Hello,

We build a six-axis robot arm for 50 kg and need a cycloidal reducer for its last wrist axis, the one that turns the tool. We expect to take 3,000 a year, spares included. It's a premium product: accuracy and life come before price.

The ratio is 59 to 1, as our control expects. Rated torque is 147 N m for 6,000 hours at a mean of 15 rpm, with short moves at 60 rpm. An emergency stop puts 735 N m on it. The unit carries the tool itself: 50 kg, and a tilting moment of 216 N m. Backlash at the tool may be 1 arcmin at most with the input held. Motor, brake and encoder are ours and can give 3.5 N m at the input.

The wrist has a 123 H7 bore and a bolt circle of 135 mm. Each of four corners has three places 12 degrees apart. Ten are M6 threads; the middle ones of two opposite corners are plain face. Between flat walls there is 130 mm, with the corners open to 150 mm. Overall length may be 110 mm, mass 6 kg. The unit must come out without a pry bar.

Our bevel gear is 12 mm long, with a 25 mm hub over its first 4 mm and an involute spline JIS D 2001 15 x 13 x 1. It sits 31 mm into the wrist from the mounting face, which we can shim by 0.5 mm, and must not rattle. Our fitters use M10 x 0.75 lock nuts. Tools fit ISO 9409-1-80-6-M8 and centre on the 50 mm inner pilot.

The wrist is full of grease and has its own seal round the housing. The tool side sees dust and coolant at 0 to 40 °C, and its seal must be changeable without opening the unit.

The maker has turning, milling, gear cutting, grinding, heat treatment, sheet metal and moulding, and buys from foundries, forges, stampers, coaters and bearing firms.

Regards

The designer's answer:

**What the wrist asks of the unit**

At 60 rpm the input turns at 60 x 59 = 3,540 rpm. With an efficiency of 80 %, the rated torque needs 147 / 59 / 0.8 = 3.1 N m there. An emergency stop sends up to 735 / 59 = 12.5 N m back. The hard target is 1 arcmin: at the radius of the output pins, 34.25 mm, that is 0.01 mm of play in all.

**Decisions**

1. **One crank on the axis, no spur stage.** The alternative is a spur stage driving three cranks out in the discs. Spur wheels 8 mm wide with 1 mm of room on each side take 10 of the 12.5 mm left under the length limit, and add three crankshafts with their bearings. One cycloidal stage gives 59 to 1 alone, so the central crank wins.

2. **Two discs, half a turn apart.** One disc would push on its crank with 147 N m / 35.4 mm = 4.2 kN across the throw, or 2.1 kN on each shaft bearing. Two opposite discs push with 2.1 kN each and leave only a couple: 2.1 kN x 12.1 mm over a bearing spacing of 37.2 mm is 0.7 kN. The discs are 10 mm thick, with a 2 mm acetal spacer between them.

3. **59 lobes inside 60 pins, throw 0.6 mm.** The pins are 3 mm needle rollers on a 100 mm circle. A throw of 0.4 mm raises the crank force to 3.1 kN. At 0.8 mm the path of the pin centres bends more tightly than a pin's radius of 1.5 mm, and the lobes are undercut. The lobes clear the pins by 0.001 mm on the driving flanks and 0.012 mm at tips and roots, which leaves room for errors and heat.

4. **Pin grooves straight in the housing.** A separate pin ring would add a fit between the pins and the bearing seats. The housing is ductile iron, with all sixty grooves broached in one stroke and the seats ground true to them. The bearing rings' press fit opens the groove circle, so it is cut 0.012 mm small.

5. **Six output pins with rollers.** The most loaded roller carries 73.5 N m / (1.5 x 34.25 mm) = 1.43 kN, and 7.2 kN in a stop. Bare pins would slide at 0.23 m/s. With friction of 0.1 and 5.7 kN over both discs that loses about 130 W of the 924 W output at 60 rpm. Rollers still slide on their pins, but about a quarter more slowly and in a close, greased bore, so they pay. Each disc has its own six. Only a roller's wall then lies between pin and hole, and play in its bore falls on the unloaded side.

6. **Holes ground with their seats.** Each 0.001 mm between roller and hole costs 2 x 0.001 / 34.25 rad = 0.2 arcmin, so the gap is 0.002 mm. Separate patterns with a position zone of 0.008 mm would bind. Both discs are therefore clamped on the output flange, and each pin seat is ground in line with its two holes. Each roller is picked by wall thickness for its own hole.

7. **Main bearings back to back, inner races on the carrier.** Two rows of 27 balls of 8 mm run on a 95 mm circle at 40 degrees. Back to back, their pressure centres lie 116 mm apart, so 216 N m puts 1.9 kN on each row. Face to face the distance is 44 mm and the load 5 kN. Only 3.7 mm of steel separates the pin seats from the race bottoms, too little for separate inner rings. A graded spacer behind the upper outer ring sets about 7 kN of preload.

8. **A carrier clamped through its pins.** Output flange and plate are case-hardened 16MnCr5. Six M6 x 55 screws of class 12.9 pass through the hollow pins with about 14 kN each.

9. **Shaft bearings without play.** Two 6005 bearings hold the shaft. Any play would let the discs tilt it, so a shim of 0.3 to 0.8 mm goes in after both, from the tool side.

10. **The bevel gear is clamped.** A thin threaded collar presses it on the shaft's shoulder and an M10 x 0.75 lock nut secures it, so the spline's play adds no backlash.

11. **A seal that comes off over the flange.** The 95 x 110 x 12 nitrile seal runs on a ground land of 95 mm, and nothing in front of it is larger. That rules out the standard's 100 mm outer pilot.

**How each piece is made at 3,000 a year**

- Housing: sand cast, turned, milled, broached, ground. The broach needs a clear run through the bore.
- Output flange, plate, discs: forged, turned, drilled or milled, hardened, ground. The lobes are form ground in pairs by an outside gear grinder.
- Input shaft: turned, spline shaped, case hardened short of the thread, ground. The spline's cutter runs out in a neck.
- Outer rings, rollers, carrier pins: turned 100Cr6, hardened, ground.
- Preload spacers, guide washers: stamped C45, hardened, ground flat.
- Cages, disc spacer: moulded, shaped to open along the axis.
- Collar: turned, tapped, milled, blackened.
- Bought: ring pins, balls, eccentric roller sets, 6005 bearings, circlips, shim, screws, seal, centre cap, lock nut.

There are no cables or hoses, and the shaft has no passage for any.

**Closing the unit, and opening it again**

1. Press the pins into the flange. Press in the shaft with its lower roller set, washer and bearing.
2. Lay the lower ball row on the flange. Lower the housing over it, with its lower spacer and ring fitted.
3. Set the sixty ring pins.
4. With the housing 15 K warmer than the discs, add lower disc, rollers, disc spacer, upper rollers, upper disc and its roller set.
5. Gauge and fit the upper spacer. Add ring, ball row and plate, and tighten the screws to 15 N m.
6. Fit the upper washer, bearing and circlip, then collar and lock nut.
7. From the tool side fit shim, circlip, seal and cap. Grease, run in and measure the backlash.

Two M6 jacking threads push the unit out of the wrist. The plate has three M6 threads for a puller. Flange and discs are marked and replaced as a set.

**Check against the brief**

| Target | Verdict |
|---|---|
| 59 to 1 | Met: 59 / (60 - 59); the output turns against the input |
| 147 N m for 6,000 h | To be tested; ring pin contact estimated at 1,720 MPa; lives of lobes, roller sets and bearings to be worked out first |
| 735 N m stop | Carrier pins: 7.2 kN x 5.55 mm x 0.75 / 112 mm³ = about 270 MPa, plus 14 kN / 60 mm² = 230 MPa from clamping, with the plate held still. Only the pins keep it from turning, so they bend more, up to 7.2 kN x 16.65 mm / 112 mm³ = 1,070 MPa; work out the whole carrier before release. Ring pin contact, estimated at 2,730 MPa, to be tested |
| 50 kg, 216 N m tilting | To be tested; 1.9 kN a row from tilting |
| Backlash 1 arcmin | To be tested on every unit; estimated 0.91 to 0.99 |
| 3.5 N m at the input | 3.1 N m at 80 %; efficiency to be tested |
| 130 mm walls, 150 mm corners | Met: 127 x 126 mm over the pads and flats, 145 mm over the corners |
| 110 mm long | Met: 97.5 mm |
| 6 kg | Estimated 5 kg; to be weighed |
| Wrist bore, bolt circle, removal | Met: 123 h7 pilot, ten 6.6 mm holes on 135 mm, two M6 jacking threads at the plain places |
| Gear seat at 31 mm, no rattle | Met: 31.1 mm, and up to an estimated 0.25 mm more once the shaft bearings are set, within your shims; gear clamped, and past its hub 1.6 mm clear of the screw heads |
| Tool face | Met on the inner pilot, 50 H7; six M8 and an 8 H7 dowel hole on 80 mm |
| Dust, coolant, 0 to 40 °C | To be tested; the bare iron and steel outside still need a coating |
| Seal changed from outside | Met: nothing in front of its 95 mm land is larger |
| Price | Not costed |

Weak spots that stay open:

- The backlash has almost no margin. Some units will need rollers picked again.
- Friction holds a pin's head in the plate with 14 kN x 0.12 = 1.7 kN, against 0.75 x 1.43 = 1.1 kN at rated torque. In an emergency stop it slips until it bears in its seat, so check the unit for tight spots afterwards. The plate's seats leave the heads 0.016 mm of play or more, which must come down: grind them in line with the flange's seats.
- If the discs run 10 K warmer than the housing, the mesh is lightly preloaded and efficiency drops. Measure it warm: under 71 % the input needs over 3.5 N m, and the flanks more room, which adds backlash.
- The wrist screws should be class 12.9. A stop puts 735 / 0.0675 = 10.9 kN on the joint; ten screws at 14 kN hold 16.8 kN by friction.
- The lobe grinding depends on an outside firm, and so does the broaching, which you don't list; both are still to be found.
- The unit can be driven backwards, so your brake holds the tool.

design.py (build123d, millimetres) builds the pieces and their assembly, and ends with product, the parts list, where each made piece names the folder of its shop programs. Its other words: bodies: what moves as one, the first standing still; joins: how the copies of a body hold; joints: a tree, each at 0 in the pose drawn; flexible: thin and springy; couples: gears, screws, belts and cables; order: each copy with the way it comes from, and how far; show: about six seconds of the product at work; stands: false if it is held, hung or bolted down; mounted: what a wall, door or bench holds; part_of: the larger machine; yearly: how many are made in a year; spec: the ratings, loads, sizes and flows of such a product; tools: tool points with their payload; tolerances: datums, sizes and fits that matter, by piece.

FILE: design.py
"""Cycloidal reducer for the tool axis of a robot wrist: one stage, 59 to 1, with its own main bearings."""
from math import acos, cos, degrees, hypot, pi, radians, sin, sqrt, tan

from build123d import *


EDGE = 0.5                  # usual chamfer
SMALL_EDGE = 0.3
ROOT = 0.5                  # radius in a turned corner
DRILL_POINT = 140
M4, M6, M8 = (4, 0.7), (6, 1), (8, 1.25)    # diameter, pitch
M6_CLEAR = 6.6

# Cycloid gearing, with 1 arcmin of backlash at most. Ring pins, carrier rollers and eccentric rollers are picked by grade to give the plays below.
# The mesh's errors of place and form, and the discs' growth when warm, go into the relief at tips and roots and the give of the contacts
RING_PINS = 60
LOBES = RING_PINS - 1
PIN_CIRCLE = 100
RING_PIN_D, RING_PIN_L = 3, 21.8    # DIN 5402-3 needle roller
GRADED_PIN_D = RING_PIN_D - 0.004   # its grades all lie under size; the mesh is drawn for a middle one
THROW = 0.6
FLANK_GAP, TIP_GAP = 0.001, 0.012   # from a ring pin to the ground lobe: on the flank that drives, and at tip and root
GROOVE_PLAY = 0.006         # a ring pin turns in its groove, and lies on the groove's bottom
BAND_GROWTH = 0.012         # the outer rings' press fit and preload open the grooves' circle, so it is broached this much smaller
GROOVE_D, GROOVE_CIRCLE = GRADED_PIN_D + GROOVE_PLAY, PIN_CIRCLE - GROOVE_PLAY - BAND_GROWTH
DISC_T, DISC_BORE, DISC_HOLE = 10, 40, 16.2
# Two timing holes flank the roller hole that lies behind a hollow. The discs go with that hole on opposite pins, as they were ground
TIMING_D, TIMING_ANGLES = 4, (30, -30)
SPACER_D, SPACER_BORE, SPACER_T = 96, 88, 2     # acetal: room to grow 0.6 inside the ring pins when warm
END_PLAY = 0.2              # of discs and spacer together
GEAR_W = 2 * DISC_T + SPACER_T + END_PLAY

# Heights above the output face
MOUNT_Z = 40
GEAR_TOP = 55
GEAR_BOTTOM, GEAR_MID = GEAR_TOP - GEAR_W, GEAR_TOP - GEAR_W / 2

# Housing, from its mounting face
FLANGE_D, FLANGE_T = 145, 13
FLATS_X, FLATS_Y = 123, 126
PAD_H, PAD_W, PAD_R = 2, 45, 1.5
PAD_X = FLATS_X / 2 + PAD_H
PAD_HOLE_PITCH, PAD_HOLE_Z = 31.5, -7.5
PAD_THREAD, PAD_DRILL, PAD_SINK = 6, 8, 4.6     # depths
BOLT_CIRCLE, BOLT_STEP, BOLT_SINK = 135, 12, 8.6
LOBE_ANGLES = (45, 135, 225, 315)
JACK_ANGLES = (135, 315)
BOLT_ANGLES = [a + k * BOLT_STEP for a in LOBE_ANGLES for k in (-1, 0, 1) if k or a not in JACK_ANGLES]
JACK_SINK, JACK_LAND = 8, 6
PILOT_D, PILOT_H = 123, 11.5
BARREL_D, BARREL_H = 121, 21
RIM_D, RIM_H = 110.5, 25
SKIRT_D, SKIRT_L = 116, 34.5
BAND_BORE = 99.7
BAND_TOP, BAND_BOTTOM = GEAR_TOP - MOUNT_Z, GEAR_BOTTOM - MOUNT_Z
SEAL_BORE, SEAL_D, SEAL_W = 95, 110, 12         # shaft seal, form AS of DIN 3760
SEAL_Z = MOUNT_Z - SKIRT_L + EDGE
LIP_GRIP, RUBBER_GRIP = 0.2, 0.1                # how far rubber is drawn into what it presses on
LEAD_ANGLE = 15             # lead-in for the lip seal

# Main bearings: angular contact, back to back, inner races on the carrier
RING_D, RING_W = 108, 12    # width
RING_PRESS = 0.05           # closes the races by 0.035, which preloads the rows with about 7 kN
PRELOAD_T = 1               # a spacer behind each ring; the upper one is picked from 0.95 to 1.05 in steps of 0.005 to set that preload
PRELOAD_D = RING_D - 2 * ROOT - 0.1     # clears the corner of the seat
RING_SHOULDER_D = 98
BALLS = 27
BALL_D, BALL_CIRCLE, BALL_Z = 8, 95, 7          # BALL_Z: from the gear space
RACE_R, CONTACT_ANGLE = 4.15, 40
RACE_DR = (RACE_R - BALL_D / 2) * cos(radians(CONTACT_ANGLE))
RACE_DZ = (RACE_R - BALL_D / 2) * sin(radians(CONTACT_ANGLE))
CAGE_HALF_W, CAGE_HALF_H = 3.1, 6.3
CAGE_POCKET, CAGE_LEAN, DRAFT = 8.3, 3, 1
CAGE_LIP, CAGE_BELLY, CAGE_LIP_AT = 7.8, 0.8, 1.4   # a ball snaps in past the lips; belly and lip from the ball's centre

# Carrier
CARRIER_D = 93
CARRIER_PINS, CARRIER_CIRCLE = 6, 68.5
PIN_D, PIN_L = 11, 36       # the length as clamped
PIN_POSITION = 0.008        # tolerance zone of the pins' seats, the discs' holes and the eccentrics
# The output flange and its two discs are a matched set. The discs are clamped on the flange as they will run, and each seat is ground
# in line with the two holes over it, as the bearing's seat is with their bores: where a seat lies off its place, its holes go with it
PIN_MATCH = 0.003           # tolerance zone of a disc's hole about its own pin's seat
PIN_PRESS, PIN_FIT = 0.025, 2 * PIN_POSITION    # tight in the flange, which places the pin; the plate's seat can't push it aside
PIN_SQUEEZE, PIN_SWELL = 0.04, 0.004            # shortened and thickened by its screw
PIN_PLAY, PIN_FLAT = 0.03, 0.2                  # in the rollers when clamped; depth of the grease flat
PLATE_SEAT = 6              # depth of a pin in the plate
FLANGE_SEAT = PIN_L - GEAR_W - PLATE_SEAT
# Each disc has rollers of its own. It pushes them against their pins, so only a roller's wall lies between pin and hole:
# ROLLER_GAP is what is left there, and PIN_PLAY lies on the unloaded side, full of grease, and adds no backlash
ROLLER_L, ROLLER_RUNOUT = 10.9, 0.001           # the wall is even within ROLLER_RUNOUT
ROLLER_GAP = (PIN_MATCH + ROLLER_RUNOUT) / 2    # takes all that changes round the orbit
ROLLER_GRADES, ROLLER_STEP = (-0.006, 0.015), 0.001     # of the wall: each roller is picked for its own hole, pin and throw to leave that gap
ROLLER_WALL = DISC_HOLE / 2 - THROW - (PIN_D - PIN_PLAY) / 2 - ROLLER_GAP
ROLLER_D = PIN_D + 2 * ROLLER_WALL
SCREW_L, HEAD_D, HEAD_H, HEAD_KEY = 55, 10, 6, 5    # ISO 4762 M6, class 12.9, at 15 N m with threadlocker
HEAD_SOCKET = 3.3
SCREW_NECK, SCREW_THREAD, SCREW_DRILL = 4.5, 10, 12     # under the pin's seat; the neck keeps the thread out of its case
PLATE_T, PLATE_RIM_H, PLATE_RIM_BORE, PLATE_EDGE = 14.5, 0.3, 85.5, 0.8
BOSS_D, BOSS_H, BOSS_MOUTH = 56, 17.8, 1
HEAD_SEAT_D, HEAD_SEAT = 10.5, 2
PULLERS, PULLER_CIRCLE, PULLER_ANGLE = 3, 66.5, 30
PULLER_BORE, PULLER_DEPTH = 8.5, 3.5

# Output face: holes, dowel and inner pilot of ISO 9409-1-80-6-M8. It has no outer pilot, so the lip seal is changed from outside
TOOL_PILOT, TOOL_PILOT_L = 50, 6
TOOL_HOLES, TOOL_CIRCLE, TOOL_ANGLE = 6, 80, 15
TOOL_THREAD, TOOL_DRILL = 12, 15
DOWEL_D, DOWEL_L, DOWEL_ANGLE = 8, 10, 45
SEAL_LAND = 17.5
CAP_W = 7

# Shaft bearings 6005, circlips DIN 472 47 x 1.75, shim DIN 988
BEARING_BORE, BEARING_D, BEARING_W = 25, 47, 12
SEAT_D = BEARING_D - 0.01                       # tolerance M6: tight, as the load goes round with the eccentrics
SEAT_BAND, JOURNAL_BAND = [-0.01, 0.006], [-0.008, 0.001]       # 47 M6 and 25 k5, from the sizes as drawn
INNER_RING_D, OUTER_RING_BORE, BEARING_EDGE = 32.5, 40, 0.6
SEALS_SUNK = 0.5
CLIP_T, CLIP_GROOVE_D, CLIP_GROOVE_W = 1.75, 49.5, 1.85
CLIP_BACK, CLIP_TIP, CLIP_LUG, CLIP_EYE, CLIP_GAP = 4, 2.2, 6, 2.5, 33
SHIM_BORE, SHIM_T = 37, 0.3                     # between bearings and clips of full width
# Play in these bearings would let the shaft tilt and add to the backlash, so the shim sets them against each other, by one step at most
SHIM_MOST, SHIM_STEP = 0.8, 0.05                # it is made up for each unit
WASHER_D, WASHER_T, WASHER_PLAY = 36, 1.5, 0.2
BEARING_Z = GEAR_W / 2 + WASHER_T               # from the middle of the gear space
UPPER_CLIP_Z = GEAR_MID + BEARING_Z + BEARING_W
LOWER_CLIP_Z = GEAR_MID - BEARING_Z - BEARING_W - SHIM_T - CLIP_T

# Input shaft, from the middle of the gear space
ECCENTRIC_D, ECCENTRIC_PLAY = 30, 0.001
CAM_ROLLERS, CAM_ROLLER_L = 16, 8
RIB_D = 34
JOURNAL_D = BEARING_BORE + 0.01                 # k5
SHAFT_END = -25
SHOULDER_Z, NECK_D, NECK_R = 27.2, 12.4, 1
SPLINE_TEETH, SPLINE_D, SPLINE_ROOT_D = 13, 14.8, 12.6          # involute spline JIS D 2001 15 x 13 x 1, centred on its flanks
SPLINE_MODULE, SPLINE_SHIFT, SPLINE_ANGLE = 1, 0.8, 20
SPLINE_PLAY, SPLINE_ROOT_R = 0.02, 0.2          # off each tooth; the root's radius ends below the hub's tips
SPLINE_Z, SPLINE_END = 31.7, 39.5               # its upper end
THREAD_D, THREAD_PITCH, THREAD_END = 10, 0.75, 51.5
RELIEF_D, RELIEF_L = 8.8, 1.5
TIP_D, TIP_FLATS, TIP_Z = 9, 7, 53.6
CENTRE_D, CENTRE_MOUTH, CENTRE_DEPTH = 3, 4.4, 5
COLLAR_D, COLLAR_FLATS, COLLAR_T = 19.5, 17, 4.5
COLLAR_RECESS_D, COLLAR_RECESS_L = 15.2, 1      # passes over the spline's end
# The collar is a thin nut. It clamps the wrist's bevel gear, 12 long (11.5 to 12.3), on the shaft's shoulder, and the lock nut goes on top,
# with 1.8 of full thread beyond its friction ring. Until the gear is fitted, the two stand jammed together higher up the thread
BEVEL_GEAR_L, COLLAR_PARKED = 12, 1.8
COLLAR_Z = SHOULDER_Z + BEVEL_GEAR_L + COLLAR_PARKED
NUT_D, NUT_H, NUT_FACE_D, NUT_SLOT_W, NUT_SLOT_D = 18, 5.2, 13.5, 3, 14.4   # U-nut FUN00SC
NUT_RIM_H, NUT_RIM_BORE, NUT_RING_T, NUT_TAB_W = 0.9, 12, 0.3, 7

INPUT_ANGLE, INPUT_TURNS = 35, 4
CARRIER_ANGLE = (INPUT_TURNS * 360 - INPUT_ANGLE) / LOBES
COLLAR_ANGLE, NUT_ANGLE, CLIP_ANGLE, CAGE_ANGLE = -33, 12, 93, 6
KEY_ANGLES = (10, 35, 20, 0, 40, 15)

UP = (Align.CENTER, Align.CENTER, Align.MIN)
DOWN = (Align.CENTER, Align.CENTER, Align.MAX)


def polar(r, angle):
    return r * cos(radians(angle)), r * sin(radians(angle))


def lead(step):
    """The length of a lead-in cone that rises by step."""
    return step / tan(radians(LEAD_ANGLE))


def point_length(d, angle=DRILL_POINT):
    return d / 2 / tan(radians(angle / 2))


def trace(corners):
    """Lines and arcs through corners (r, z). "C" and a size chamfers a corner, "R" rounds it, and "arc" reaches it on a curve.
    Gives (r, z, radius) for each end; the radius is 0 on a line and positive where the arc turns left."""
    path = []
    for k, (r, z, *how) in enumerate(corners):
        if not how or how[0] == "arc":
            path.append((r, z, how[1] if how else 0))
            continue
        here = Vector(r, z)
        back, on = ((Vector(*corners[i % len(corners)][:2]) - here).normalized() for i in (k - 1, k + 1))
        rounded = how[0] == "R"
        reach = how[1] / tan(acos(back.dot(on)) / 2) if rounded else how[1]
        a, b = here + back * reach, here + on * reach
        path += [(a.X, a.Y, 0), (b.X, b.Y, (how[1] if on.cross(back).Z > 0 else -how[1]) if rounded else 0)]
    return path


def section(corners):
    """Half the section of a round piece, as a sketch to revolve about z."""
    path = trace(corners)
    with BuildSketch(Plane.XZ) as half:
        with BuildLine():
            for (*a, _), (*b, radius) in zip(path[-1:] + path, path):
                if radius:
                    RadiusArc(tuple(a), tuple(b), -radius)
                else:
                    Line(tuple(a), tuple(b))
        make_face()
    return half.sketch


def ring(bore, d, z0, z1, edge=0):
    """The corners of a plain ring, chamfered all round."""
    how = ("C", edge) if edge else ()
    return [(bore / 2, z0, *how), (d / 2, z0, *how), (d / 2, z1, *how), (bore / 2, z1, *how)]


def blind_hole(d, depth, drill_d, drill_depth, sink):
    """A countersunk hole that is tapped or reamed to depth and drilled further, as a tool to subtract."""
    with BuildPart() as hole:
        revolve(section([(0, 0), (0, -drill_depth - point_length(drill_d)), (drill_d / 2, -drill_depth), (drill_d / 2, -depth),
                         (d / 2, -depth), (d / 2, (d - sink) / 2), (sink / 2, 0)]), Axis.Z)
    return hole.part


def chamfered_hole(d, length):
    """A through hole with both mouths chamfered, as a tool to subtract."""
    r, e = d / 2, SMALL_EDGE
    with BuildPart() as hole:
        revolve(section([(0, 0), (r + e, 0), (r, e), (r, length - e), (r + e, length), (0, length)]), Axis.Z)
    return hole.part


def pin_seat(depth):
    """The flat-bottomed seat of a carrier pin, as a tool to subtract."""
    r = PIN_D / 2
    with BuildPart() as seat:
        revolve(section([(0, 0), (0, -depth), (r, -depth, "R", ROOT), (r, -SMALL_EDGE), (r + SMALL_EDGE, 0)]), Axis.Z)
    return seat.part


def tapped_hole(thread, depth, drill_depth, sink):
    d, pitch = thread
    return blind_hole(d, depth, round(d - pitch, 1), drill_depth, sink)


def inner_race(z0, way, stock=0):
    """From the carrier's face at z0 along the race to its shoulder; way is 1 upward and -1 downward."""
    r, z, radius = BALL_CIRCLE / 2 + RACE_DR, BALL_Z - RACE_DZ, RACE_R - stock
    rise = sqrt(radius ** 2 - (r - CARRIER_D / 2) ** 2)
    return (r - radius, z0), (r - radius, z0 + way * z), (CARRIER_D / 2, z0 + way * (z + rise)), radius


def outer_race(stock=0):
    """From the outer ring's back face: the bottom of its race, where that meets the shoulder, and its radius."""
    r, z, radius = BALL_CIRCLE / 2 - RACE_DR, BALL_Z - PRELOAD_T + RACE_DZ, RACE_R - stock
    return (r + radius, z), (RING_SHOULDER_D / 2, z - sqrt(radius ** 2 - (RING_SHOULDER_D / 2 - r) ** 2)), radius


LOBE_SHIFT = (TIP_GAP - FLANK_GAP) / (1 - sqrt(1 - (2 * THROW * RING_PINS / PIN_CIRCLE) ** 2))
LOBE_POINTS = 48


def lobe_point(t, stock=0):
    """The disc's outline, t lobes on from the hollow on +x: the path of a ring pin's centre, set in by the pin's radius.
    A pin circle smaller by LOBE_SHIFT opens tips and roots more than flanks."""
    a, r, inset = 2 * pi * t / LOBES, PIN_CIRCLE / 2 - LOBE_SHIFT, GRADED_PIN_D / 2 + TIP_GAP - LOBE_SHIFT - stock
    x, y = r * cos(a) - THROW * cos(RING_PINS * a), r * sin(a) - THROW * sin(RING_PINS * a)
    nx, ny = r * cos(a) - THROW * RING_PINS * cos(RING_PINS * a), r * sin(a) - THROW * RING_PINS * sin(RING_PINS * a)
    return x - inset * nx / hypot(nx, ny), y - inset * ny / hypot(nx, ny)


def spline_flank(r):
    """A point on the involute flank of the spline's gap on +x."""
    pressure, pitch_d = radians(SPLINE_ANGLE), SPLINE_MODULE * SPLINE_TEETH
    gap = SPLINE_MODULE * (pi / 2 - 2 * SPLINE_SHIFT * tan(pressure)) + SPLINE_PLAY
    here = acos(pitch_d / 2 * cos(pressure) / r)
    return polar(r, degrees(gap / pitch_d + tan(here) - here - tan(pressure) + pressure))


SEAL_SEAT = SEAL_Z + SEAL_W - MOUNT_Z
HOUSING_OUTSIDE = [
    (SKIRT_D / 2, -SKIRT_L, "C", EDGE), (SKIRT_D / 2, -FLANGE_T, "R", 2 * ROOT), (FLANGE_D / 2, -FLANGE_T, "C", EDGE),
    (FLANGE_D / 2, 0, "C", EDGE), (PILOT_D / 2, 0, "R", ROOT), (PILOT_D / 2, PILOT_H, "C", SMALL_EDGE), (BARREL_D / 2, PILOT_H, "R", ROOT),
    (BARREL_D / 2, BARREL_H), (RIM_D / 2, RIM_H)]
HOUSING_INSIDE = [
    (RING_D / 2, RIM_H, "C", EDGE), (RING_D / 2, BAND_TOP, "R", ROOT), (BAND_BORE / 2, BAND_TOP), (BAND_BORE / 2, BAND_BOTTOM),
    (RING_D / 2, BAND_BOTTOM, "R", ROOT), (RING_D / 2, SEAL_SEAT, "C", SMALL_EDGE), (SEAL_D / 2, SEAL_SEAT, "R", ROOT),
    (SEAL_D / 2, -SKIRT_L + lead(SMALL_EDGE)), (SEAL_D / 2 + SMALL_EDGE, -SKIRT_L)]


def make_housing():
    with BuildPart() as housing:
        revolve(section(HOUSING_OUTSIDE + HOUSING_INSIDE), Axis.Z)
        with BuildSketch(Plane.XY.offset(-FLANGE_T)) as flats:
            Rectangle(FLANGE_D + 10, FLANGE_D + 10)
            Rectangle(FLATS_X, FLATS_Y, mode=Mode.SUBTRACT)
            Rectangle(2 * PAD_X, PAD_W, mode=Mode.SUBTRACT)
            fillet([v for v in flats.vertices() if abs(abs(v.X) - FLATS_X / 2) + abs(abs(v.Y) - PAD_W / 2) < 0.01], PAD_R)
        extrude(amount=FLANGE_T, mode=Mode.SUBTRACT)
        with BuildSketch(Plane.YZ):                             # chamfers along the plain flats
            with GridLocations(FLATS_Y, 0, 2, 1):
                RegularPolygon(EDGE, 4)
        extrude(amount=FLANGE_D / 2, both=True, mode=Mode.SUBTRACT)
        with Locations([polar(BOLT_CIRCLE / 2, a) for a in BOLT_ANGLES]):
            CounterSinkHole(M6_CLEAR / 2, BOLT_SINK / 2, FLANGE_T, 90)
        with Locations([polar(BOLT_CIRCLE / 2, a) for a in JACK_ANGLES]):
            CounterSinkHole(M6[0] / 2, JACK_SINK / 2, FLANGE_T, 90)
            with Locations((0, 0, -JACK_LAND)):
                Cylinder(M6_CLEAR / 2, FLANGE_T - JACK_LAND, align=DOWN, mode=Mode.SUBTRACT)
        with Locations([Plane((PAD_X, side * PAD_HOLE_PITCH / 2, PAD_HOLE_Z), z_dir=(1, 0, 0)) for side in (1, -1)]):
            add(tapped_hole(M4, PAD_THREAD, PAD_DRILL, PAD_SINK), mode=Mode.SUBTRACT)
        with BuildSketch(Plane.XY.offset(BAND_BOTTOM)):         # the ring pins' grooves
            with PolarLocations(GROOVE_CIRCLE / 2, RING_PINS):
                Circle(GROOVE_D / 2)
        extrude(amount=GEAR_W, mode=Mode.SUBTRACT)
        with Locations((0, 0, BAND_TOP)), PolarLocations(GROOVE_CIRCLE / 2, RING_PINS):     # their lead-ins
            Cone(0, GROOVE_D / 2 + SMALL_EDGE, GROOVE_D / 2 + SMALL_EDGE, align=DOWN, mode=Mode.SUBTRACT)
    return housing.part


def flange_outside(stock=0):
    face, bottom, shoulder, radius = inner_race(GEAR_BOTTOM, -1, stock)
    step = (SEAL_BORE - CARRIER_D) / 2
    return [(CARRIER_D / 2, 0), (SEAL_BORE / 2, lead(step)), (SEAL_BORE / 2, SEAL_LAND), (CARRIER_D / 2, SEAL_LAND + step),
            shoulder, (*bottom, "arc", -radius), (*face, "C", EDGE)]


FLANGE_INSIDE = [(SEAT_D / 2, GEAR_BOTTOM, "C", EDGE), (SEAT_D / 2, TOOL_PILOT_L, "C", EDGE),
                 (TOOL_PILOT / 2, TOOL_PILOT_L, "R", ROOT), (TOOL_PILOT / 2, 0, "C", EDGE)]
FLANGE_GROOVE = LOWER_CLIP_Z
SCREW_FLOOR = GEAR_BOTTOM - FLANGE_SEAT


def make_output_flange():
    with BuildPart() as flange:
        revolve(section(flange_outside() + FLANGE_INSIDE), Axis.Z)
        with Locations((0, 0, FLANGE_GROOVE)):
            Cylinder(CLIP_GROOVE_D / 2, CLIP_GROOVE_W, align=UP, mode=Mode.SUBTRACT)
        with Locations((0, 0, GEAR_BOTTOM)), PolarLocations(CARRIER_CIRCLE / 2, CARRIER_PINS):
            add(pin_seat(FLANGE_SEAT), mode=Mode.SUBTRACT)
        with Locations((0, 0, SCREW_FLOOR)), PolarLocations(CARRIER_CIRCLE / 2, CARRIER_PINS):
            Cylinder(M6_CLEAR / 2, SCREW_NECK, align=DOWN, mode=Mode.SUBTRACT)
            with Locations((0, 0, -SCREW_NECK)):
                add(tapped_hole(M6, SCREW_THREAD, SCREW_DRILL, M6_CLEAR), mode=Mode.SUBTRACT)
        with PolarLocations(TOOL_CIRCLE / 2, TOOL_HOLES, TOOL_ANGLE):
            add(tapped_hole(M8, TOOL_THREAD, TOOL_DRILL, M8[0] + 2 * EDGE), rotation=(180, 0, 0), mode=Mode.SUBTRACT)
        with Locations(polar(TOOL_CIRCLE / 2, DOWEL_ANGLE)):
            add(blind_hole(DOWEL_D, DOWEL_L, DOWEL_D - 0.2, DOWEL_L + 1, DOWEL_D + 2 * EDGE), rotation=(180, 0, 0), mode=Mode.SUBTRACT)
    return flange.part


def plate_outside(stock=0):
    face, bottom, shoulder, radius = inner_race(0, 1, stock)
    top = PLATE_T + PLATE_RIM_H
    return [(*face, "C", EDGE), bottom, (*shoulder, "arc", -radius), (CARRIER_D / 2, top, "C", PLATE_EDGE), (PLATE_RIM_BORE / 2, top),
            (PLATE_RIM_BORE / 2 - sqrt(ROOT ** 2 - (ROOT - PLATE_RIM_H) ** 2), PLATE_T, "arc", -ROOT),
            (BOSS_D / 2, PLATE_T, "R", ROOT), (BOSS_D / 2, BOSS_H, "C", PLATE_EDGE)]


PLATE_INSIDE = [(SEAT_D / 2, BOSS_H, "C", BOSS_MOUTH), (SEAT_D / 2, 0, "C", EDGE)]
PLATE_GROOVE = UPPER_CLIP_Z + CLIP_T - CLIP_GROOVE_W - GEAR_TOP


def make_carrier_plate():
    with BuildPart() as plate:
        revolve(section(plate_outside() + PLATE_INSIDE), Axis.Z)
        with Locations((0, 0, PLATE_GROOVE)):
            Cylinder(CLIP_GROOVE_D / 2, CLIP_GROOVE_W, align=UP, mode=Mode.SUBTRACT)
        with Locations((0, 0, PLATE_T)), PolarLocations(CARRIER_CIRCLE / 2, CARRIER_PINS):
            CounterBoreHole(M6_CLEAR / 2, HEAD_SEAT_D / 2, HEAD_SEAT, PLATE_T)
        with PolarLocations(CARRIER_CIRCLE / 2, CARRIER_PINS):  # the pins' seats
            add(pin_seat(PLATE_SEAT), rotation=(180, 0, 0), mode=Mode.SUBTRACT)
        with Locations((0, 0, PLATE_T)), PolarLocations(PULLER_CIRCLE / 2, PULLERS, PULLER_ANGLE):
            Cylinder(PULLER_BORE / 2, PULLER_DEPTH, align=DOWN, mode=Mode.SUBTRACT)
            with Locations((0, 0, -PULLER_DEPTH)):
                CounterSinkHole(M6[0] / 2, PULLER_BORE / 2, PLATE_T, DRILL_POINT)
    return plate.part


def ring_section(stock=0):
    bottom, shoulder, radius = outer_race(stock)
    outside = (RING_D + RING_PRESS) / 2
    return [(RING_SHOULDER_D / 2, 0, "C", SMALL_EDGE), (outside, 0, "C", 2 * SMALL_EDGE), (outside, RING_W, "C", SMALL_EDGE),
            (bottom[0], RING_W, "C", SMALL_EDGE), bottom, (*shoulder, "arc", -radius)]


def make_outer_ring():
    with BuildPart() as outer:
        revolve(section(ring_section()), Axis.Z)
    return outer.part


def make_preload_spacer():
    """Lies between an outer ring and its shoulder, and keeps the ring pins in their grooves."""
    with BuildPart() as spacer:
        Cylinder(PRELOAD_D / 2, PRELOAD_T, align=UP)
        Hole(RING_SHOULDER_D / 2)
    return spacer.part


def cage_split(z):
    """The radius of the cone on which the cage's two end rings pass each other."""
    return BALL_CIRCLE / 2 + z * tan(radians(CAGE_LEAN))


def cage_pocket(way):
    """The outer (way 1) or inner (-1) part of the pocket on +x, as a tool to subtract: an arch that narrows to the lip."""
    with BuildPart() as pocket:
        for out, d in ((-CAGE_BELLY, CAGE_POCKET), (CAGE_BELLY, CAGE_POCKET), (CAGE_LIP_AT, CAGE_LIP), (BALL_D / 2, CAGE_LIP)):
            x, z = polar(d / 2, DRAFT)
            foot = x + (z + CAGE_HALF_H) * tan(radians(DRAFT))
            with BuildSketch(Plane.YZ.offset(BALL_CIRCLE / 2 + way * out)):
                with BuildLine():
                    ThreePointArc((x, way * z), (0, way * d / 2), (-x, way * z))
                    Polyline((-x, way * z), (-foot, -way * CAGE_HALF_H), (foot, -way * CAGE_HALF_H), (x, way * z))
                make_face()
        loft(ruled=True)
    return pocket.part


def make_ball_cage():
    """About the plane of the balls. The outer part of each pocket opens downward and the inner part upward, so it needs no side cores."""
    pitch, r = BALL_CIRCLE / 2, CAGE_POCKET / 2
    with BuildPart() as cage:
        for way in (1, -1):
            with BuildPart():
                revolve(section([(cage_split(way * CAGE_HALF_H), way * CAGE_HALF_H), (cage_split(-way * r), -way * r),
                                 (pitch + way * (CAGE_HALF_W - 0.1), way * r / 2), (pitch + way * CAGE_HALF_W, way * CAGE_HALF_H)]), Axis.Z)
                pocket = cage_pocket(way)
                with PolarLocations(0, BALLS):
                    add(pocket, mode=Mode.SUBTRACT)
    return cage.part


def make_cycloid_disc():
    with BuildPart() as disc:
        for z, edge in ((0, SMALL_EDGE), (SMALL_EDGE, 0), (DISC_T - SMALL_EDGE, 0), (DISC_T, SMALL_EDGE)):     # a lead-in follows the lobes on each face
            with BuildSketch(Plane.XY.offset(z)):
                with BuildLine():
                    for k in range(LOBES):                      # from tip to tip
                        Spline(*(lobe_point(k - 0.5 + j / LOBE_POINTS, -edge) for j in range(LOBE_POINTS + 1)))
                make_face()
        loft(ruled=True)
        add(chamfered_hole(DISC_BORE, DISC_T), mode=Mode.SUBTRACT)
        with PolarLocations(CARRIER_CIRCLE / 2, CARRIER_PINS):
            add(chamfered_hole(DISC_HOLE, DISC_T), mode=Mode.SUBTRACT)
        with Locations([polar(CARRIER_CIRCLE / 2, a) for a in TIMING_ANGLES]):
            add(chamfered_hole(TIMING_D, DISC_T), mode=Mode.SUBTRACT)
    return disc.part


def make_disc_spacer():
    with BuildPart() as spacer:
        revolve(section(ring(SPACER_BORE, SPACER_D, 0, SPACER_T)), Axis.Z)
    return spacer.part


PIN_FREE_L, PIN_TRACK_END = PIN_L + PIN_SQUEEZE, FLANGE_SEAT + GEAR_W
PIN_FOOT_D, PIN_TRACK_D, PIN_HEAD_D = PIN_D + PIN_PRESS, PIN_D - PIN_PLAY - PIN_SWELL, PIN_D - PIN_FIT
PIN_SECTION = [(M6_CLEAR / 2, 0), (PIN_FOOT_D / 2, 0, "C", EDGE), (PIN_FOOT_D / 2, FLANGE_SEAT - EDGE), (PIN_TRACK_D / 2, FLANGE_SEAT),
               (PIN_TRACK_D / 2, PIN_TRACK_END), (PIN_HEAD_D / 2, PIN_TRACK_END + EDGE), (PIN_HEAD_D / 2, PIN_FREE_L, "C", EDGE), (M6_CLEAR / 2, PIN_FREE_L)]


def make_carrier_pin():
    """The flat leads grease along both rollers. It faces away from the reducer's axis, where they carry no load."""
    with BuildPart() as pin:
        revolve(section(PIN_SECTION), Axis.Z)
        with Locations((PIN_D / 2 - PIN_FLAT, 0, FLANGE_SEAT)):
            Box(PIN_D, PIN_D, GEAR_W, align=(Align.MIN, Align.CENTER, Align.MIN), mode=Mode.SUBTRACT)
    return pin.part


ROLLER_SECTION = ring(PIN_D, ROLLER_D, 0, ROLLER_L, SMALL_EDGE)


def make_carrier_roller():
    with BuildPart() as roller:
        revolve(section(ROLLER_SECTION), Axis.Z)
    return roller.part


def make_guide_washer():
    with BuildPart() as washer:
        Cylinder(WASHER_D / 2, WASHER_T, align=UP)
        Hole((BEARING_BORE + WASHER_PLAY) / 2)
    return washer.part


SPLINE_DEPTH = (SPLINE_D - NECK_D) / 2
ECCENTRIC_R = (ECCENTRIC_D - ECCENTRIC_PLAY) / 2
ECCENTRIC_SECTION = [(0, 0), (ECCENTRIC_R + 2 * SMALL_EDGE, 0), (ECCENTRIC_R + 2 * SMALL_EDGE, SPACER_T / 2), (ECCENTRIC_R, SPACER_T / 2, "R", ROOT),
                     (ECCENTRIC_R, GEAR_W / 2, "C", SMALL_EDGE), (0, GEAR_W / 2)]
SHAFT_UPPER = [
    (JOURNAL_D / 2, SHOULDER_Z, "C", EDGE), (NECK_D / 2, SHOULDER_Z, "R", NECK_R), (NECK_D / 2, SPLINE_Z),
    (SPLINE_D / 2, SPLINE_Z + SPLINE_DEPTH), (SPLINE_D / 2, SPLINE_END, "C", SMALL_EDGE),
    (RELIEF_D / 2, SPLINE_END, "R", ROOT), (RELIEF_D / 2, SPLINE_END + RELIEF_L, "R", ROOT),
    (THREAD_D / 2, SPLINE_END + RELIEF_L), (THREAD_D / 2, THREAD_END - EDGE), (TIP_D / 2, THREAD_END), (TIP_D / 2, TIP_Z, "C", SMALL_EDGE)]


def make_input_shaft():
    with BuildPart() as shaft:
        revolve(section([(0, SHAFT_END), (JOURNAL_D / 2, SHAFT_END, "C", EDGE), *SHAFT_UPPER, (0, TIP_Z)]), Axis.Z)
        Cylinder(RIB_D / 2, SPACER_T)                           # parts the two roller sets
        for side in (1, -1):                                    # the eccentrics, and a relief beyond each
            with Locations(Location((side * THROW, 0, 0), (90 - side * 90, 0, 0))):
                add(revolve(section(ECCENTRIC_SECTION), Axis.Z, mode=Mode.PRIVATE))
            with Locations((0, 0, side * (GEAR_W / 2 + ROOT))):
                Torus(JOURNAL_D / 2, ROOT, mode=Mode.SUBTRACT)
        with BuildSketch(Plane.XY.offset(SPLINE_Z)):
            with BuildSketch(mode=Mode.PRIVATE) as gap:
                flank = [spline_flank(SPLINE_ROOT_D / 2 + k * SPLINE_DEPTH / 8) for k in range(9)]
                with BuildLine():
                    Spline(*flank)
                    mirror(about=Plane.XZ)
                    for x, y in (flank[0], flank[-1]):
                        ThreePointArc((x, y), (hypot(x, y), 0), (x, -y))
                make_face()
                fillet(gap.vertices().group_by(Axis.X)[0], SPLINE_ROOT_R)
            with PolarLocations(0, SPLINE_TEETH, 180 / SPLINE_TEETH):
                add(gap.sketch)
        extrude(amount=SPLINE_END - SPLINE_Z, mode=Mode.SUBTRACT)
        with Locations((0, 0, THREAD_END)), GridLocations(TIP_FLATS + TIP_D, 0, 2, 1):
            Box(TIP_D, TIP_D, TIP_Z - THREAD_END, align=UP, mode=Mode.SUBTRACT)
        with Locations(Location((0, 0, TIP_Z)), Location((0, 0, SHAFT_END), (180, 0, 0))):
            CounterSinkHole(CENTRE_D / 2, CENTRE_MOUTH / 2, CENTRE_DEPTH, 60)
            with Locations((0, 0, -CENTRE_DEPTH)):
                Cone(0, CENTRE_D / 2, point_length(CENTRE_D), align=DOWN, mode=Mode.SUBTRACT)
    return shaft.part


COLLAR_SECTION = [       # the bore is tapped M10 x 0.75
    (COLLAR_RECESS_D / 2, 0), (COLLAR_D / 2, 0, "C", SMALL_EDGE), (COLLAR_D / 2, COLLAR_T, "C", EDGE),
    (THREAD_D / 2, COLLAR_T), (THREAD_D / 2, COLLAR_RECESS_L), (COLLAR_RECESS_D / 2, COLLAR_RECESS_L, "R", ROOT)]


def make_collar():
    with BuildPart() as collar:
        revolve(section(COLLAR_SECTION), Axis.Z)
        Box(COLLAR_FLATS, COLLAR_D + 1, COLLAR_T, align=UP, mode=Mode.INTERSECT)
    return collar.part


# Bought parts

def make_ring_pin():
    with BuildPart() as pin:
        Cylinder(GRADED_PIN_D / 2, RING_PIN_L, align=UP)
        chamfer(pin.edges().filter_by(GeomType.CIRCLE), SMALL_EDGE)
    return pin.part


def make_ball():
    with BuildPart() as ball:
        Sphere(BALL_D / 2)
    return ball.part


def make_roller_set():
    d, pitch = (DISC_BORE - ECCENTRIC_D) / 2, (DISC_BORE + ECCENTRIC_D) / 2
    with BuildPart() as rollers:
        revolve(section(ring(pitch - d / 2, pitch + d / 2, -DISC_T / 2, DISC_T / 2)), Axis.Z)
        with PolarLocations(pitch / 2, CAM_ROLLERS):
            Cylinder(d / 2, CAM_ROLLER_L)
    return rollers.part


def make_bearing_inner():
    with BuildPart() as inner:
        revolve(section([(BEARING_BORE / 2, 0, "C", BEARING_EDGE), (INNER_RING_D / 2, 0), (INNER_RING_D / 2, BEARING_W),
                         (BEARING_BORE / 2, BEARING_W, "C", BEARING_EDGE)]), Axis.Z)
    return inner.part


def make_bearing_outer():
    with BuildPart() as outer:
        revolve(section([(OUTER_RING_BORE / 2, 0), (BEARING_D / 2, 0, "R", BEARING_EDGE), (BEARING_D / 2, BEARING_W, "R", BEARING_EDGE),
                         (OUTER_RING_BORE / 2, BEARING_W)]), Axis.Z)
    return outer.part


def make_bearing_seals():
    """The two seals, and the room between them that the balls fill."""
    with BuildPart() as seals:
        revolve(section(ring(INNER_RING_D + 0.05, OUTER_RING_BORE, SEALS_SUNK, BEARING_W - SEALS_SUNK)), Axis.Z)
    return seals.part


def make_circlip():
    """As it sits in its groove, with the gap on +x."""
    r = CLIP_GROOVE_D / 2
    eye_r = r - CLIP_LUG / 2
    eye_angle = CLIP_GAP / 2 + degrees(CLIP_LUG / 2 / eye_r)
    with BuildPart() as clip:
        with BuildSketch():
            Circle(r)
            with Locations(((CLIP_BACK - CLIP_TIP) / 2, 0)):
                Circle(r - (CLIP_BACK + CLIP_TIP) / 2, mode=Mode.SUBTRACT)
            with PolarLocations(eye_r + 0.5, 2, -eye_angle, 2 * eye_angle, endpoint=True):
                RectangleRounded(CLIP_LUG + 1, CLIP_LUG + 1, CLIP_LUG / 2)
                Circle(CLIP_EYE / 2, mode=Mode.SUBTRACT)
            Circle(r, mode=Mode.INTERSECT)
            Polygon((0, 0), polar(2 * r, -CLIP_GAP / 2), polar(2 * r, CLIP_GAP / 2), align=None, mode=Mode.SUBTRACT)
        extrude(amount=CLIP_T)
    return clip.part


def make_shim():
    with BuildPart() as shim:
        revolve(section(ring(SHIM_BORE, BEARING_D - 0.1, 0, SHIM_T)), Axis.Z)
    return shim.part


def make_lip_seal():
    """Its back and dust lip face the output; the sprung lip faces the grease."""
    a, b, w = SEAL_BORE / 2 - LIP_GRIP, SEAL_D / 2 + RUBBER_GRIP, SEAL_W
    with BuildPart() as seal:
        revolve(section([(a, 0.3), (a + 1.5, 0), (b, 0, "C", EDGE), (b, w, "C", EDGE), (b - 1.8, w), (b - 1.8, 1.8), (a + 2.4, 1.8), (a + 2, w - 5),
                         (a + 3.2, w - 4.5), (a + 3.2, w - 2.5), (a + 1, w - 2.5), (a, w - 3.5), (a, w - 4), (a + 1, w - 6), (a + 1, 1.5), (a, 0.8)]), Axis.Z)
    return seal.part


def make_centre_cap():
    r, wall = BEARING_D / 2 + RUBBER_GRIP, 1.8
    with BuildPart() as cap:
        revolve(section([(0, 0), (r, 0, "C", EDGE), (r, CAP_W, "C", EDGE), (r - wall, CAP_W), (r - wall, wall, "R", 1), (0, wall)]), Axis.Z)
    return cap.part


def make_screw():
    r = M6[0] / 2
    with BuildPart() as screw:
        revolve(section([(0, -SCREW_L), (r, -SCREW_L, "C", 0.6), (r, 0), (HEAD_D / 2, 0), (HEAD_D / 2, HEAD_H, "R", 0.6), (0, HEAD_H)]), Axis.Z)
        with BuildSketch(Plane.XY.offset(HEAD_H)):
            RegularPolygon(HEAD_KEY / 2, 6, major_radius=False)
        extrude(amount=-HEAD_SOCKET, mode=Mode.SUBTRACT)
        with Locations((0, 0, HEAD_H - HEAD_SOCKET)):
            Cone(0, HEAD_KEY / 2 - 0.1, point_length(HEAD_KEY), align=DOWN, mode=Mode.SUBTRACT)
    return screw.part


def make_lock_nut():
    """Four slots for a hook spanner, and under a rolled rim a friction ring, whose two tabs bear on the thread."""
    r, rim, top = THREAD_D / 2, NUT_FACE_D / 2, NUT_H + NUT_RIM_H
    with BuildPart() as nut:
        revolve(section([(r, 0), (rim, 0), (rim, 1.5), (NUT_D / 2, 2.9), (NUT_D / 2, NUT_H, "C", 0.15), (rim, NUT_H), (rim, top, "R", 0.6),
                         (NUT_RIM_BORE / 2, top), (NUT_RIM_BORE / 2, NUT_H), (r, NUT_H)]), Axis.Z)
        with BuildSketch(Plane.XY.offset(NUT_H)):
            Circle(NUT_RIM_BORE / 2)
            Circle(r + SMALL_EDGE, mode=Mode.SUBTRACT)
            Rectangle(NUT_RIM_BORE, NUT_TAB_W)
            Circle(NUT_RIM_BORE / 2, mode=Mode.INTERSECT)
            Circle(r, mode=Mode.SUBTRACT)
        extrude(amount=NUT_RING_T)
        with PolarLocations(NUT_SLOT_D / 2, 4):
            Box(NUT_D, NUT_SLOT_W, NUT_H, align=(Align.MIN, Align.CENTER, Align.MIN), mode=Mode.SUBTRACT)
    return nut.part


def at(z, angle=0, r=0, over=False):
    """A place at height z, turned by angle and r out along it; over turns the piece upside down."""
    return Location((*polar(r, angle), z), (0, 0, angle)) * Rotation(180 * over, 0, 0)


def disc_place(side):
    return Location((*polar(side * THROW, INPUT_ANGLE), GEAR_MID + side * (SPACER_T + DISC_T) / 2 - DISC_T / 2), (0, 0, CARRIER_ANGLE + 90 - side * 90))


def roller_place(side, angle):
    """On its pin, pushed the way its disc is thrown."""
    shift = Vector(*polar(side * (PIN_PLAY / 2 - ROLLER_GAP / 2), INPUT_ANGLE))
    return Location(shift) * at(GEAR_MID + side * GEAR_W / 4 - ROLLER_L / 2, angle, CARRIER_CIRCLE / 2)

PIN_ANGLES = [CARRIER_ANGLE + k * 360 / CARRIER_PINS for k in range(CARRIER_PINS)]
BALL_ANGLES = [CAGE_ANGLE + k * 360 / BALLS for k in range(BALLS)]
ROWS_Z = (GEAR_TOP + BALL_Z, GEAR_BOTTOM - BALL_Z)
ROLLER_SET_Z = (SPACER_T / 2 + GEAR_W / 2) / 2

if __name__ == "__main__":
    outer_ring, cage, ball, disc, ring_pin = make_outer_ring(), make_ball_cage(), make_ball(), make_cycloid_disc(), make_ring_pin()
    pin, roller, screw, washer, roller_set = make_carrier_pin(), make_carrier_roller(), make_screw(), make_guide_washer(), make_roller_set()
    inner, outer, seals, circlip = make_bearing_inner(), make_bearing_outer(), make_bearing_seals(), make_circlip()
    preload_spacer = make_preload_spacer()
    bearing_places = (at(GEAR_MID + BEARING_Z), at(GEAR_MID - BEARING_Z, over=True))
    assembly = Compound(children=[
        at(MOUNT_Z) * make_housing(),  # Housing-1
        *[place * preload_spacer for place in (at(GEAR_TOP), at(GEAR_BOTTOM, over=True))],  # Preload spacer
        *[place * outer_ring for place in (at(GEAR_TOP + PRELOAD_T), at(GEAR_BOTTOM - PRELOAD_T, over=True))],  # Outer ring
        *[at(GEAR_MID - RING_PIN_L / 2, k * 360 / RING_PINS, PIN_CIRCLE / 2) * ring_pin for k in range(RING_PINS)],  # Ring pin
        at(SEAL_Z) * make_lip_seal(),  # Lip seal-1
        *[at(z, CAGE_ANGLE, over=z < GEAR_MID) * cage for z in ROWS_Z],  # Ball cage
        *[at(z, a, BALL_CIRCLE / 2) * ball for z in ROWS_Z for a in BALL_ANGLES],  # Ball
        at(0, CARRIER_ANGLE) * make_output_flange(),  # Output flange-1
        at(GEAR_TOP, CARRIER_ANGLE) * make_carrier_plate(),  # Carrier plate-1
        *[at(SCREW_FLOOR, a, CARRIER_CIRCLE / 2) * pin for a in PIN_ANGLES],  # Carrier pin
        *[roller_place(side, a) * roller for side in (1, -1) for a in PIN_ANGLES],  # Carrier roller
        *[at(GEAR_TOP + PLATE_T - HEAD_SEAT, a, CARRIER_CIRCLE / 2) * Rotation(0, 0, key) * screw for a, key in zip(PIN_ANGLES, KEY_ANGLES)],  # Carrier screw
        *[at(z, CLIP_ANGLE) * circlip for z in (UPPER_CLIP_Z, LOWER_CLIP_Z)],  # Circlip
        at(LOWER_CLIP_Z + CLIP_T) * make_shim(),  # Shim-1
        at(TOOL_PILOT_L + EDGE) * make_centre_cap(),  # Centre cap-1
        *[place * outer for place in bearing_places],  # Bearing outer ring
        *[place * seals for place in bearing_places],  # Bearing seals
        *[place * inner for place in bearing_places],  # Bearing inner ring
        at(GEAR_MID, INPUT_ANGLE) * make_input_shaft(),  # Input shaft-1
        *[place * washer for place in (at(GEAR_TOP), at(GEAR_BOTTOM, over=True))],  # Guide washer
        *[at(GEAR_MID + side * ROLLER_SET_Z, INPUT_ANGLE, side * THROW) * roller_set for side in (1, -1)],  # Eccentric roller set
        *[disc_place(side) * disc for side in (1, -1)],  # Cycloid disc
        at(GEAR_MID - SPACER_T / 2) * make_disc_spacer(),  # Disc spacer-1
        at(GEAR_MID + COLLAR_Z, COLLAR_ANGLE) * make_collar(),  # Collar-1
        at(GEAR_MID + COLLAR_Z + COLLAR_T, NUT_ANGLE) * make_lock_nut(),  # Lock nut-1
    ])


def copies(name, count, first=1):
    return [f"{name}-{k}" for k in range(first, first + count)]


def put(names, way, travel):
    return {"put": [names] if isinstance(names, str) else names, "from": [0, 0, way], "travel": travel}


def ball_row(row):
    """Fills a cage: each ball is snapped in from the inside, and the row is then handled as one part."""
    return [{"put": [f"Ball cage-{row}"]},
            *[{"put": [name], "from": [*polar(-1, a), 0], "travel": 12} for name, a in zip(copies("Ball", BALLS, 1 + (row - 1) * BALLS), BALL_ANGLES)]]


def run_to(turns, seconds):
    """The input runs on to so many turns, and the balls roll round at a little under half the output's speed."""
    rolled = -360 * turns / LOBES * (1 - BALL_D * cos(radians(CONTACT_ANGLE)) / BALL_CIRCLE) / 2
    return {"move": {"input": 360 * turns, "upper row": rolled, "lower row": rolled}, "seconds": seconds, "steady": True}


def tapped(thread, x, y, z0, z1):
    return {"male": False, "d": thread[0], "pitch": thread[1], "from": [x, y, z0], "to": [x, y, z1]}


def pin_places(d, z, size="H6"):
    return [{"at": [*polar((CARRIER_CIRCLE + d) / 2, k * 360 / CARRIER_PINS), z], "size": size, "position": PIN_POSITION} for k in range(CARRIER_PINS)]


def held(d, z, size):
    return {"at": [d / 2, 0, z], "size": size}


BEARING = "ball bearing 6005-2RS P5 C3 25 x 47 x 12"
RATED_NM, STOP_NM, EFFICIENCY = 147, 735, 0.8   # rated for 6000 h at a mean 15 rpm, 60 rpm at most; an emergency stop
PAYLOAD_KG, TILT_NM = 50, 216                   # of the robot that it goes into
Z = [0, 0, 1]

product = {
    "name": "Cycloidal robot wrist reducer",
    "yearly": 3000,
    "part_of": "robot wrist",
    "stands": False,
    "mounted": ["Housing-1"],
    "pieces": {
        "Housing": {"folder": "housing", "material": "ductile iron", "finish": "steel"},        # bright iron, machined all over
        "Output flange": {"folder": "output_flange", "material": "case-hardening steel 16MnCr5", "finish": "steel"},
        "Carrier plate": {"folder": "carrier_plate", "material": "case-hardening steel 16MnCr5", "finish": "steel"},
        "Outer ring": {"folder": "outer_ring", "material": "bearing steel 100Cr6", "finish": "steel"},
        "Preload spacer": {"folder": "preload_spacer", "material": "steel C45", "finish": "steel"},
        "Ball cage": {"folder": "ball_cage", "material": "PA6-GF30", "finish": "#4f3a32 plastic"},
        "Cycloid disc": {"folder": "cycloid_disc", "material": "bearing steel 100Cr6", "finish": "steel"},
        "Disc spacer": {"folder": "disc_spacer", "material": "acetal (POM)", "finish": "#e8e0c0 plastic"},
        "Carrier pin": {"folder": "carrier_pin", "material": "bearing steel 100Cr6", "finish": "steel"},
        "Carrier roller": {"folder": "carrier_roller", "material": "bearing steel 100Cr6", "finish": "steel"},
        "Guide washer": {"folder": "guide_washer", "material": "steel C45", "finish": "steel"},
        "Input shaft": {"folder": "input_shaft", "material": "case-hardening steel 16MnCr5", "finish": "steel",
                        "threads": [{"male": True, "d": THREAD_D, "pitch": THREAD_PITCH, "from": [0, 0, SPLINE_END + RELIEF_L], "to": [0, 0, THREAD_END]}]},
        "Collar": {"folder": "collar", "material": "steel C45", "finish": "blackened steel",
                   "threads": [tapped((THREAD_D, THREAD_PITCH), 0, 0, COLLAR_RECESS_L, COLLAR_T)]},
        "Ring pin": {"bought": "needle roller DIN 5402-3 3 x 21.8, hardened and ground", "material": "bearing steel 100Cr6", "finish": "steel", "grams": 1.2},
        "Ball": {"bought": "BALL 8"},
        "Carrier screw": {"bought": "ISO4762 M6x55", "finish": "blackened steel"},
        # A bearing maker's special for reducers; rollers and cage as one solid
        "Eccentric roller set": {"bought": "cylindrical roller bearing, roller and cage assembly 30 x 40 x 10", "material": "bearing steel 100Cr6", "finish": "steel", "grams": 26},
        "Bearing inner ring": {"bought": BEARING, "material": "bearing steel 100Cr6", "finish": "steel", "grams": 26},
        "Bearing outer ring": {"bought": BEARING, "material": "bearing steel 100Cr6", "finish": "steel", "grams": 36},
        "Bearing seals": {"bought": BEARING, "material": "bearing steel 100Cr6", "finish": "#55574a plastic", "grams": 18},
        "Circlip": {"bought": "circlip DIN 472 47 x 1.75", "material": "spring steel", "finish": "blackened steel", "grams": 6, "flexible": True},
        "Shim": {"bought": f"shim ring DIN 988 37 x 47 x {SHIM_T}, made up to {SHIM_MOST} at most in steps of {SHIM_STEP}",
                 "material": "spring steel", "finish": "steel", "grams": 1.5},
        # Seal and cap are steel cases in a rubber skin of 0.7, which their seats squeeze by 14 %; each as one rubber solid
        "Lip seal": {"bought": "radial shaft seal AS 95 x 110 x 12 NBR", "material": "rubber NBR", "finish": "black rubber", "grams": 45},
        "Centre cap": {"bought": "sealing end cap 47 x 7, NBR on steel", "material": "rubber NBR", "finish": "black rubber", "grams": 14},
        "Lock nut": {"bought": "self-locking bearing nut FUN00SC M10 x 0.75", "material": "steel C45", "finish": "steel", "grams": 5,
                     "threads": [tapped((THREAD_D, THREAD_PITCH), 0, 0, 0, NUT_H)]},
    },
    "bodies": {             # rollers, roller sets and balls also spin; each is listed with what carries it
        "housing": ["Housing-1"],
        "carrier": ["Output flange-1", "Carrier plate-1", *copies("Carrier pin", CARRIER_PINS), *copies("Carrier roller", 2 * CARRIER_PINS),
                    *copies("Carrier screw", CARRIER_PINS), *copies("Circlip", 2), *copies("Bearing outer ring", 2), *copies("Bearing seals", 2),
                    "Shim-1", "Centre cap-1"],
        "shaft": ["Input shaft-1", *copies("Bearing inner ring", 2), *copies("Guide washer", 2), *copies("Eccentric roller set", 2), "Collar-1", "Lock nut-1"],
        "upper disc": ["Cycloid disc-1"],
        "lower disc": ["Cycloid disc-2"],
        "upper row": ["Ball cage-1", *copies("Ball", BALLS)],
        "lower row": ["Ball cage-2", *copies("Ball", BALLS, BALLS + 1)],
    },
    "joins": [
        *[[name, "Housing-1", "press"] for name in ("Outer ring-1", "Outer ring-2", "Lip seal-1")],
        *[[name, "Output flange-1", "press"] for name in (*copies("Carrier pin", CARRIER_PINS), "Centre cap-1")],
        *[[name, "Input shaft-1", "press"] for name in copies("Bearing inner ring", 2)],
        ["Bearing outer ring-1", "Carrier plate-1", "press"], ["Bearing outer ring-2", "Output flange-1", "press"],
        ["Circlip-1", "Carrier plate-1", "snap"], ["Circlip-2", "Output flange-1", "snap"],
        *[[name, f"Ball cage-{1 + k // BALLS}", "snap"] for k, name in enumerate(copies("Ball", 2 * BALLS))],
    ],
    "joints": [
        {"name": "output", "type": "hinge", "on": "housing", "moves": "carrier", "at": [0, 0, GEAR_MID], "axis": Z},
        # The shaft runs in the carrier's bearings; its angle is counted from the housing
        {"name": "input", "type": "hinge", "on": "housing", "moves": "shaft", "at": [0, 0, GEAR_MID], "axis": Z},
        {"name": "upper disc", "type": "hinge", "on": "shaft", "moves": "upper disc", "at": [*polar(THROW, INPUT_ANGLE), GEAR_MID + ROLLER_SET_Z], "axis": Z},
        {"name": "lower disc", "type": "hinge", "on": "shaft", "moves": "lower disc", "at": [*polar(-THROW, INPUT_ANGLE), GEAR_MID - ROLLER_SET_Z], "axis": Z},
        *[{"name": row, "type": "hinge", "on": "housing", "moves": row, "at": [0, 0, z], "axis": Z} for row, z in zip(("upper row", "lower row"), ROWS_Z)],
    ],
    "couples": [            # each disc meshes with all the ring pins and drives its own six rollers; one of each is named
        {"follows": "upper disc", "drive": "input", "ratio": -RING_PINS / LOBES, "between": ["Cycloid disc-1", "Ring pin-7"]},
        {"follows": "lower disc", "drive": "input", "ratio": -RING_PINS / LOBES, "between": ["Cycloid disc-2", "Ring pin-37"]},
        {"follows": "output", "drive": "input", "ratio": -1 / LOBES, "between": ["Carrier roller-1", "Cycloid disc-1"]},
    ],
    "order": [
        {"put": ["Output flange-1"]},
        put(copies("Carrier pin", CARRIER_PINS), 1, 12),
        {"group": "crank", "steps": [
            {"put": ["Input shaft-1"]}, put("Eccentric roller set-2", -1, 30), put("Guide washer-2", -1, 20),
            put(["Bearing inner ring-2", "Bearing outer ring-2", "Bearing seals-2"], -1, 20)]},
        # A sleeve presses the bearing's outer ring in, and stops on the flange's gear face
        put("@crank", 1, 50),
        {"group": "lower row", "steps": ball_row(2)},
        put("@lower row", 1, 85),
        {"group": "case", "steps": [{"put": ["Housing-1"]}, put("Preload spacer-2", -1, 35), put("Outer ring-2", -1, 35)]},
        put("@case", 1, 100),
        put(copies("Ring pin", RING_PINS), 1, 40),
        # Each disc goes back on the pins that it was ground for, marked face up, and each roller to the hole that it was picked for.
        # The discs go into a housing that is 15 K warmer than they are, as the upper ring and the preload have yet to open its grooves' circle
        put("Cycloid disc-2", 1, 70), put(copies("Carrier roller", CARRIER_PINS, CARRIER_PINS + 1), 1, 50), put("Disc spacer-1", 1, 60),
        put(copies("Carrier roller", CARRIER_PINS), 1, 40), put("Cycloid disc-1", 1, 60), put("Eccentric roller set-1", 1, 60),
        # The height of the pins' ends over the upper shoulder is gauged here, against ring, row and plate as a set, and gives the spacer's grade
        put("Preload spacer-1", 1, 50), put("Outer ring-1", 1, 50),
        {"group": "upper row", "steps": ball_row(1)},
        put("@upper row", 1, 50), put("Carrier plate-1", 1, 50),
        put(copies("Carrier screw", CARRIER_PINS), 1, 60),
        # An anvil in the flange's open bore backs the shaft's end while the upper bearing is pressed on
        put("Guide washer-1", 1, 50), put(["Bearing inner ring-1", "Bearing outer ring-1", "Bearing seals-1"], 1, 50), put("Circlip-1", 1, 35),
        put("Collar-1", 1, 20), put("Lock nut-1", 1, 15),
        # From the output side the shaft is pushed up until the upper bearing lies on its clip. The lower outer ring is pressed after it,
        # one SHIM_STEP past the end of the shaft's end play, and gets the thickest shim that lets its clip snap in
        put("Shim-1", -1, 25), put("Circlip-2", -1, 25), put("Lip seal-1", -1, 25), put("Centre cap-1", -1, 20),
    ],
    "tolerances": {
        "Housing": {"features": [held(RING_D, BAND_TOP + RING_W / 2, "JS5"), held(RING_D, BAND_BOTTOM - RING_W / 2, "JS5"), held(PILOT_D, PILOT_H / 2, "h7")]},
        "Outer ring": {"features": [held(RING_D + RING_PRESS, RING_W / 2, "js5")]},
        "Output flange": {"features": [*pin_places(PIN_D, GEAR_BOTTOM - FLANGE_SEAT / 2), held(SEAT_D, SCREW_FLOOR, SEAT_BAND), held(TOOL_PILOT, TOOL_PILOT_L / 2, "H7"),
                                       {"at": [*polar(TOOL_CIRCLE / 2, DOWEL_ANGLE), DOWEL_L / 2], "size": "H7"}]},
        "Carrier plate": {"datums": [[0, CARRIER_CIRCLE / 2, 0], [0, SEAT_D / 2, PLATE_SEAT / 2]],
                          "features": [*pin_places(PIN_D, PLATE_SEAT / 2, "H5"), held(SEAT_D, PLATE_SEAT, SEAT_BAND)]},
        "Carrier pin": {"features": [held(PIN_HEAD_D, PIN_L - PLATE_SEAT / 2, "h5")]},
        "Cycloid disc": {"datums": [[0, CARRIER_CIRCLE / 2, 0], [DISC_BORE / 2, 0, DISC_T / 2]], "features": pin_places(DISC_HOLE, DISC_T / 2),
                         "ground_in_line": {"with": "Output flange", "hole_to_seat": PIN_MATCH}},
        "Input shaft": {"datums": [[JOURNAL_D / 2, 0, BEARING_Z + BEARING_W / 2]],
                        "features": [*[held(JOURNAL_D, side * (BEARING_Z + BEARING_W / 2), JOURNAL_BAND) for side in (1, -1)],
                                     *[{"at": [side * (THROW + ECCENTRIC_R), 0, side * ROLLER_SET_Z], "position": PIN_POSITION} for side in (1, -1)]]},
    },
    "show": [run_to(2, 2), run_to(LOBES / 2, 4)],
    "tools": [{"on": "Output flange-1", "at": [0, 0, 0], "payload_kg": PAYLOAD_KG}],
    "spec": {
        "grams": 5000,
        "size": [2 * PAD_X, FLATS_Y, GEAR_MID + TIP_Z],
        "mates": [["Housing-1", f"PCD {BOLT_CIRCLE}"], ["Output flange-1", f"PCD {TOOL_CIRCLE}"], ["Input shaft-1", f"M{THREAD_D}x{THREAD_PITCH}"]],
        "work": [{"drive": "input", "by": "motor", "out": "output", "travel": 360 / LOBES, "newtons": 1000 * RATED_NM,
                  "rated": round(1000 * RATED_NM / LOBES / EFFICIENCY)}],
        "loads": [{"joint": "output", "newton_metres": STOP_NM},
                  {"on": "Output flange-1", "newtons": 10 * PAYLOAD_KG, "way": [1, 0, 0], "at": [0, 0, 0]},
                  *[{"on": "Output flange-1", "newtons": 1000 * TILT_NM / TOOL_CIRCLE, "way": [0, 0, side], "at": [side * TOOL_CIRCLE / 2, 0, 0]} for side in (1, -1)]],
    },
}
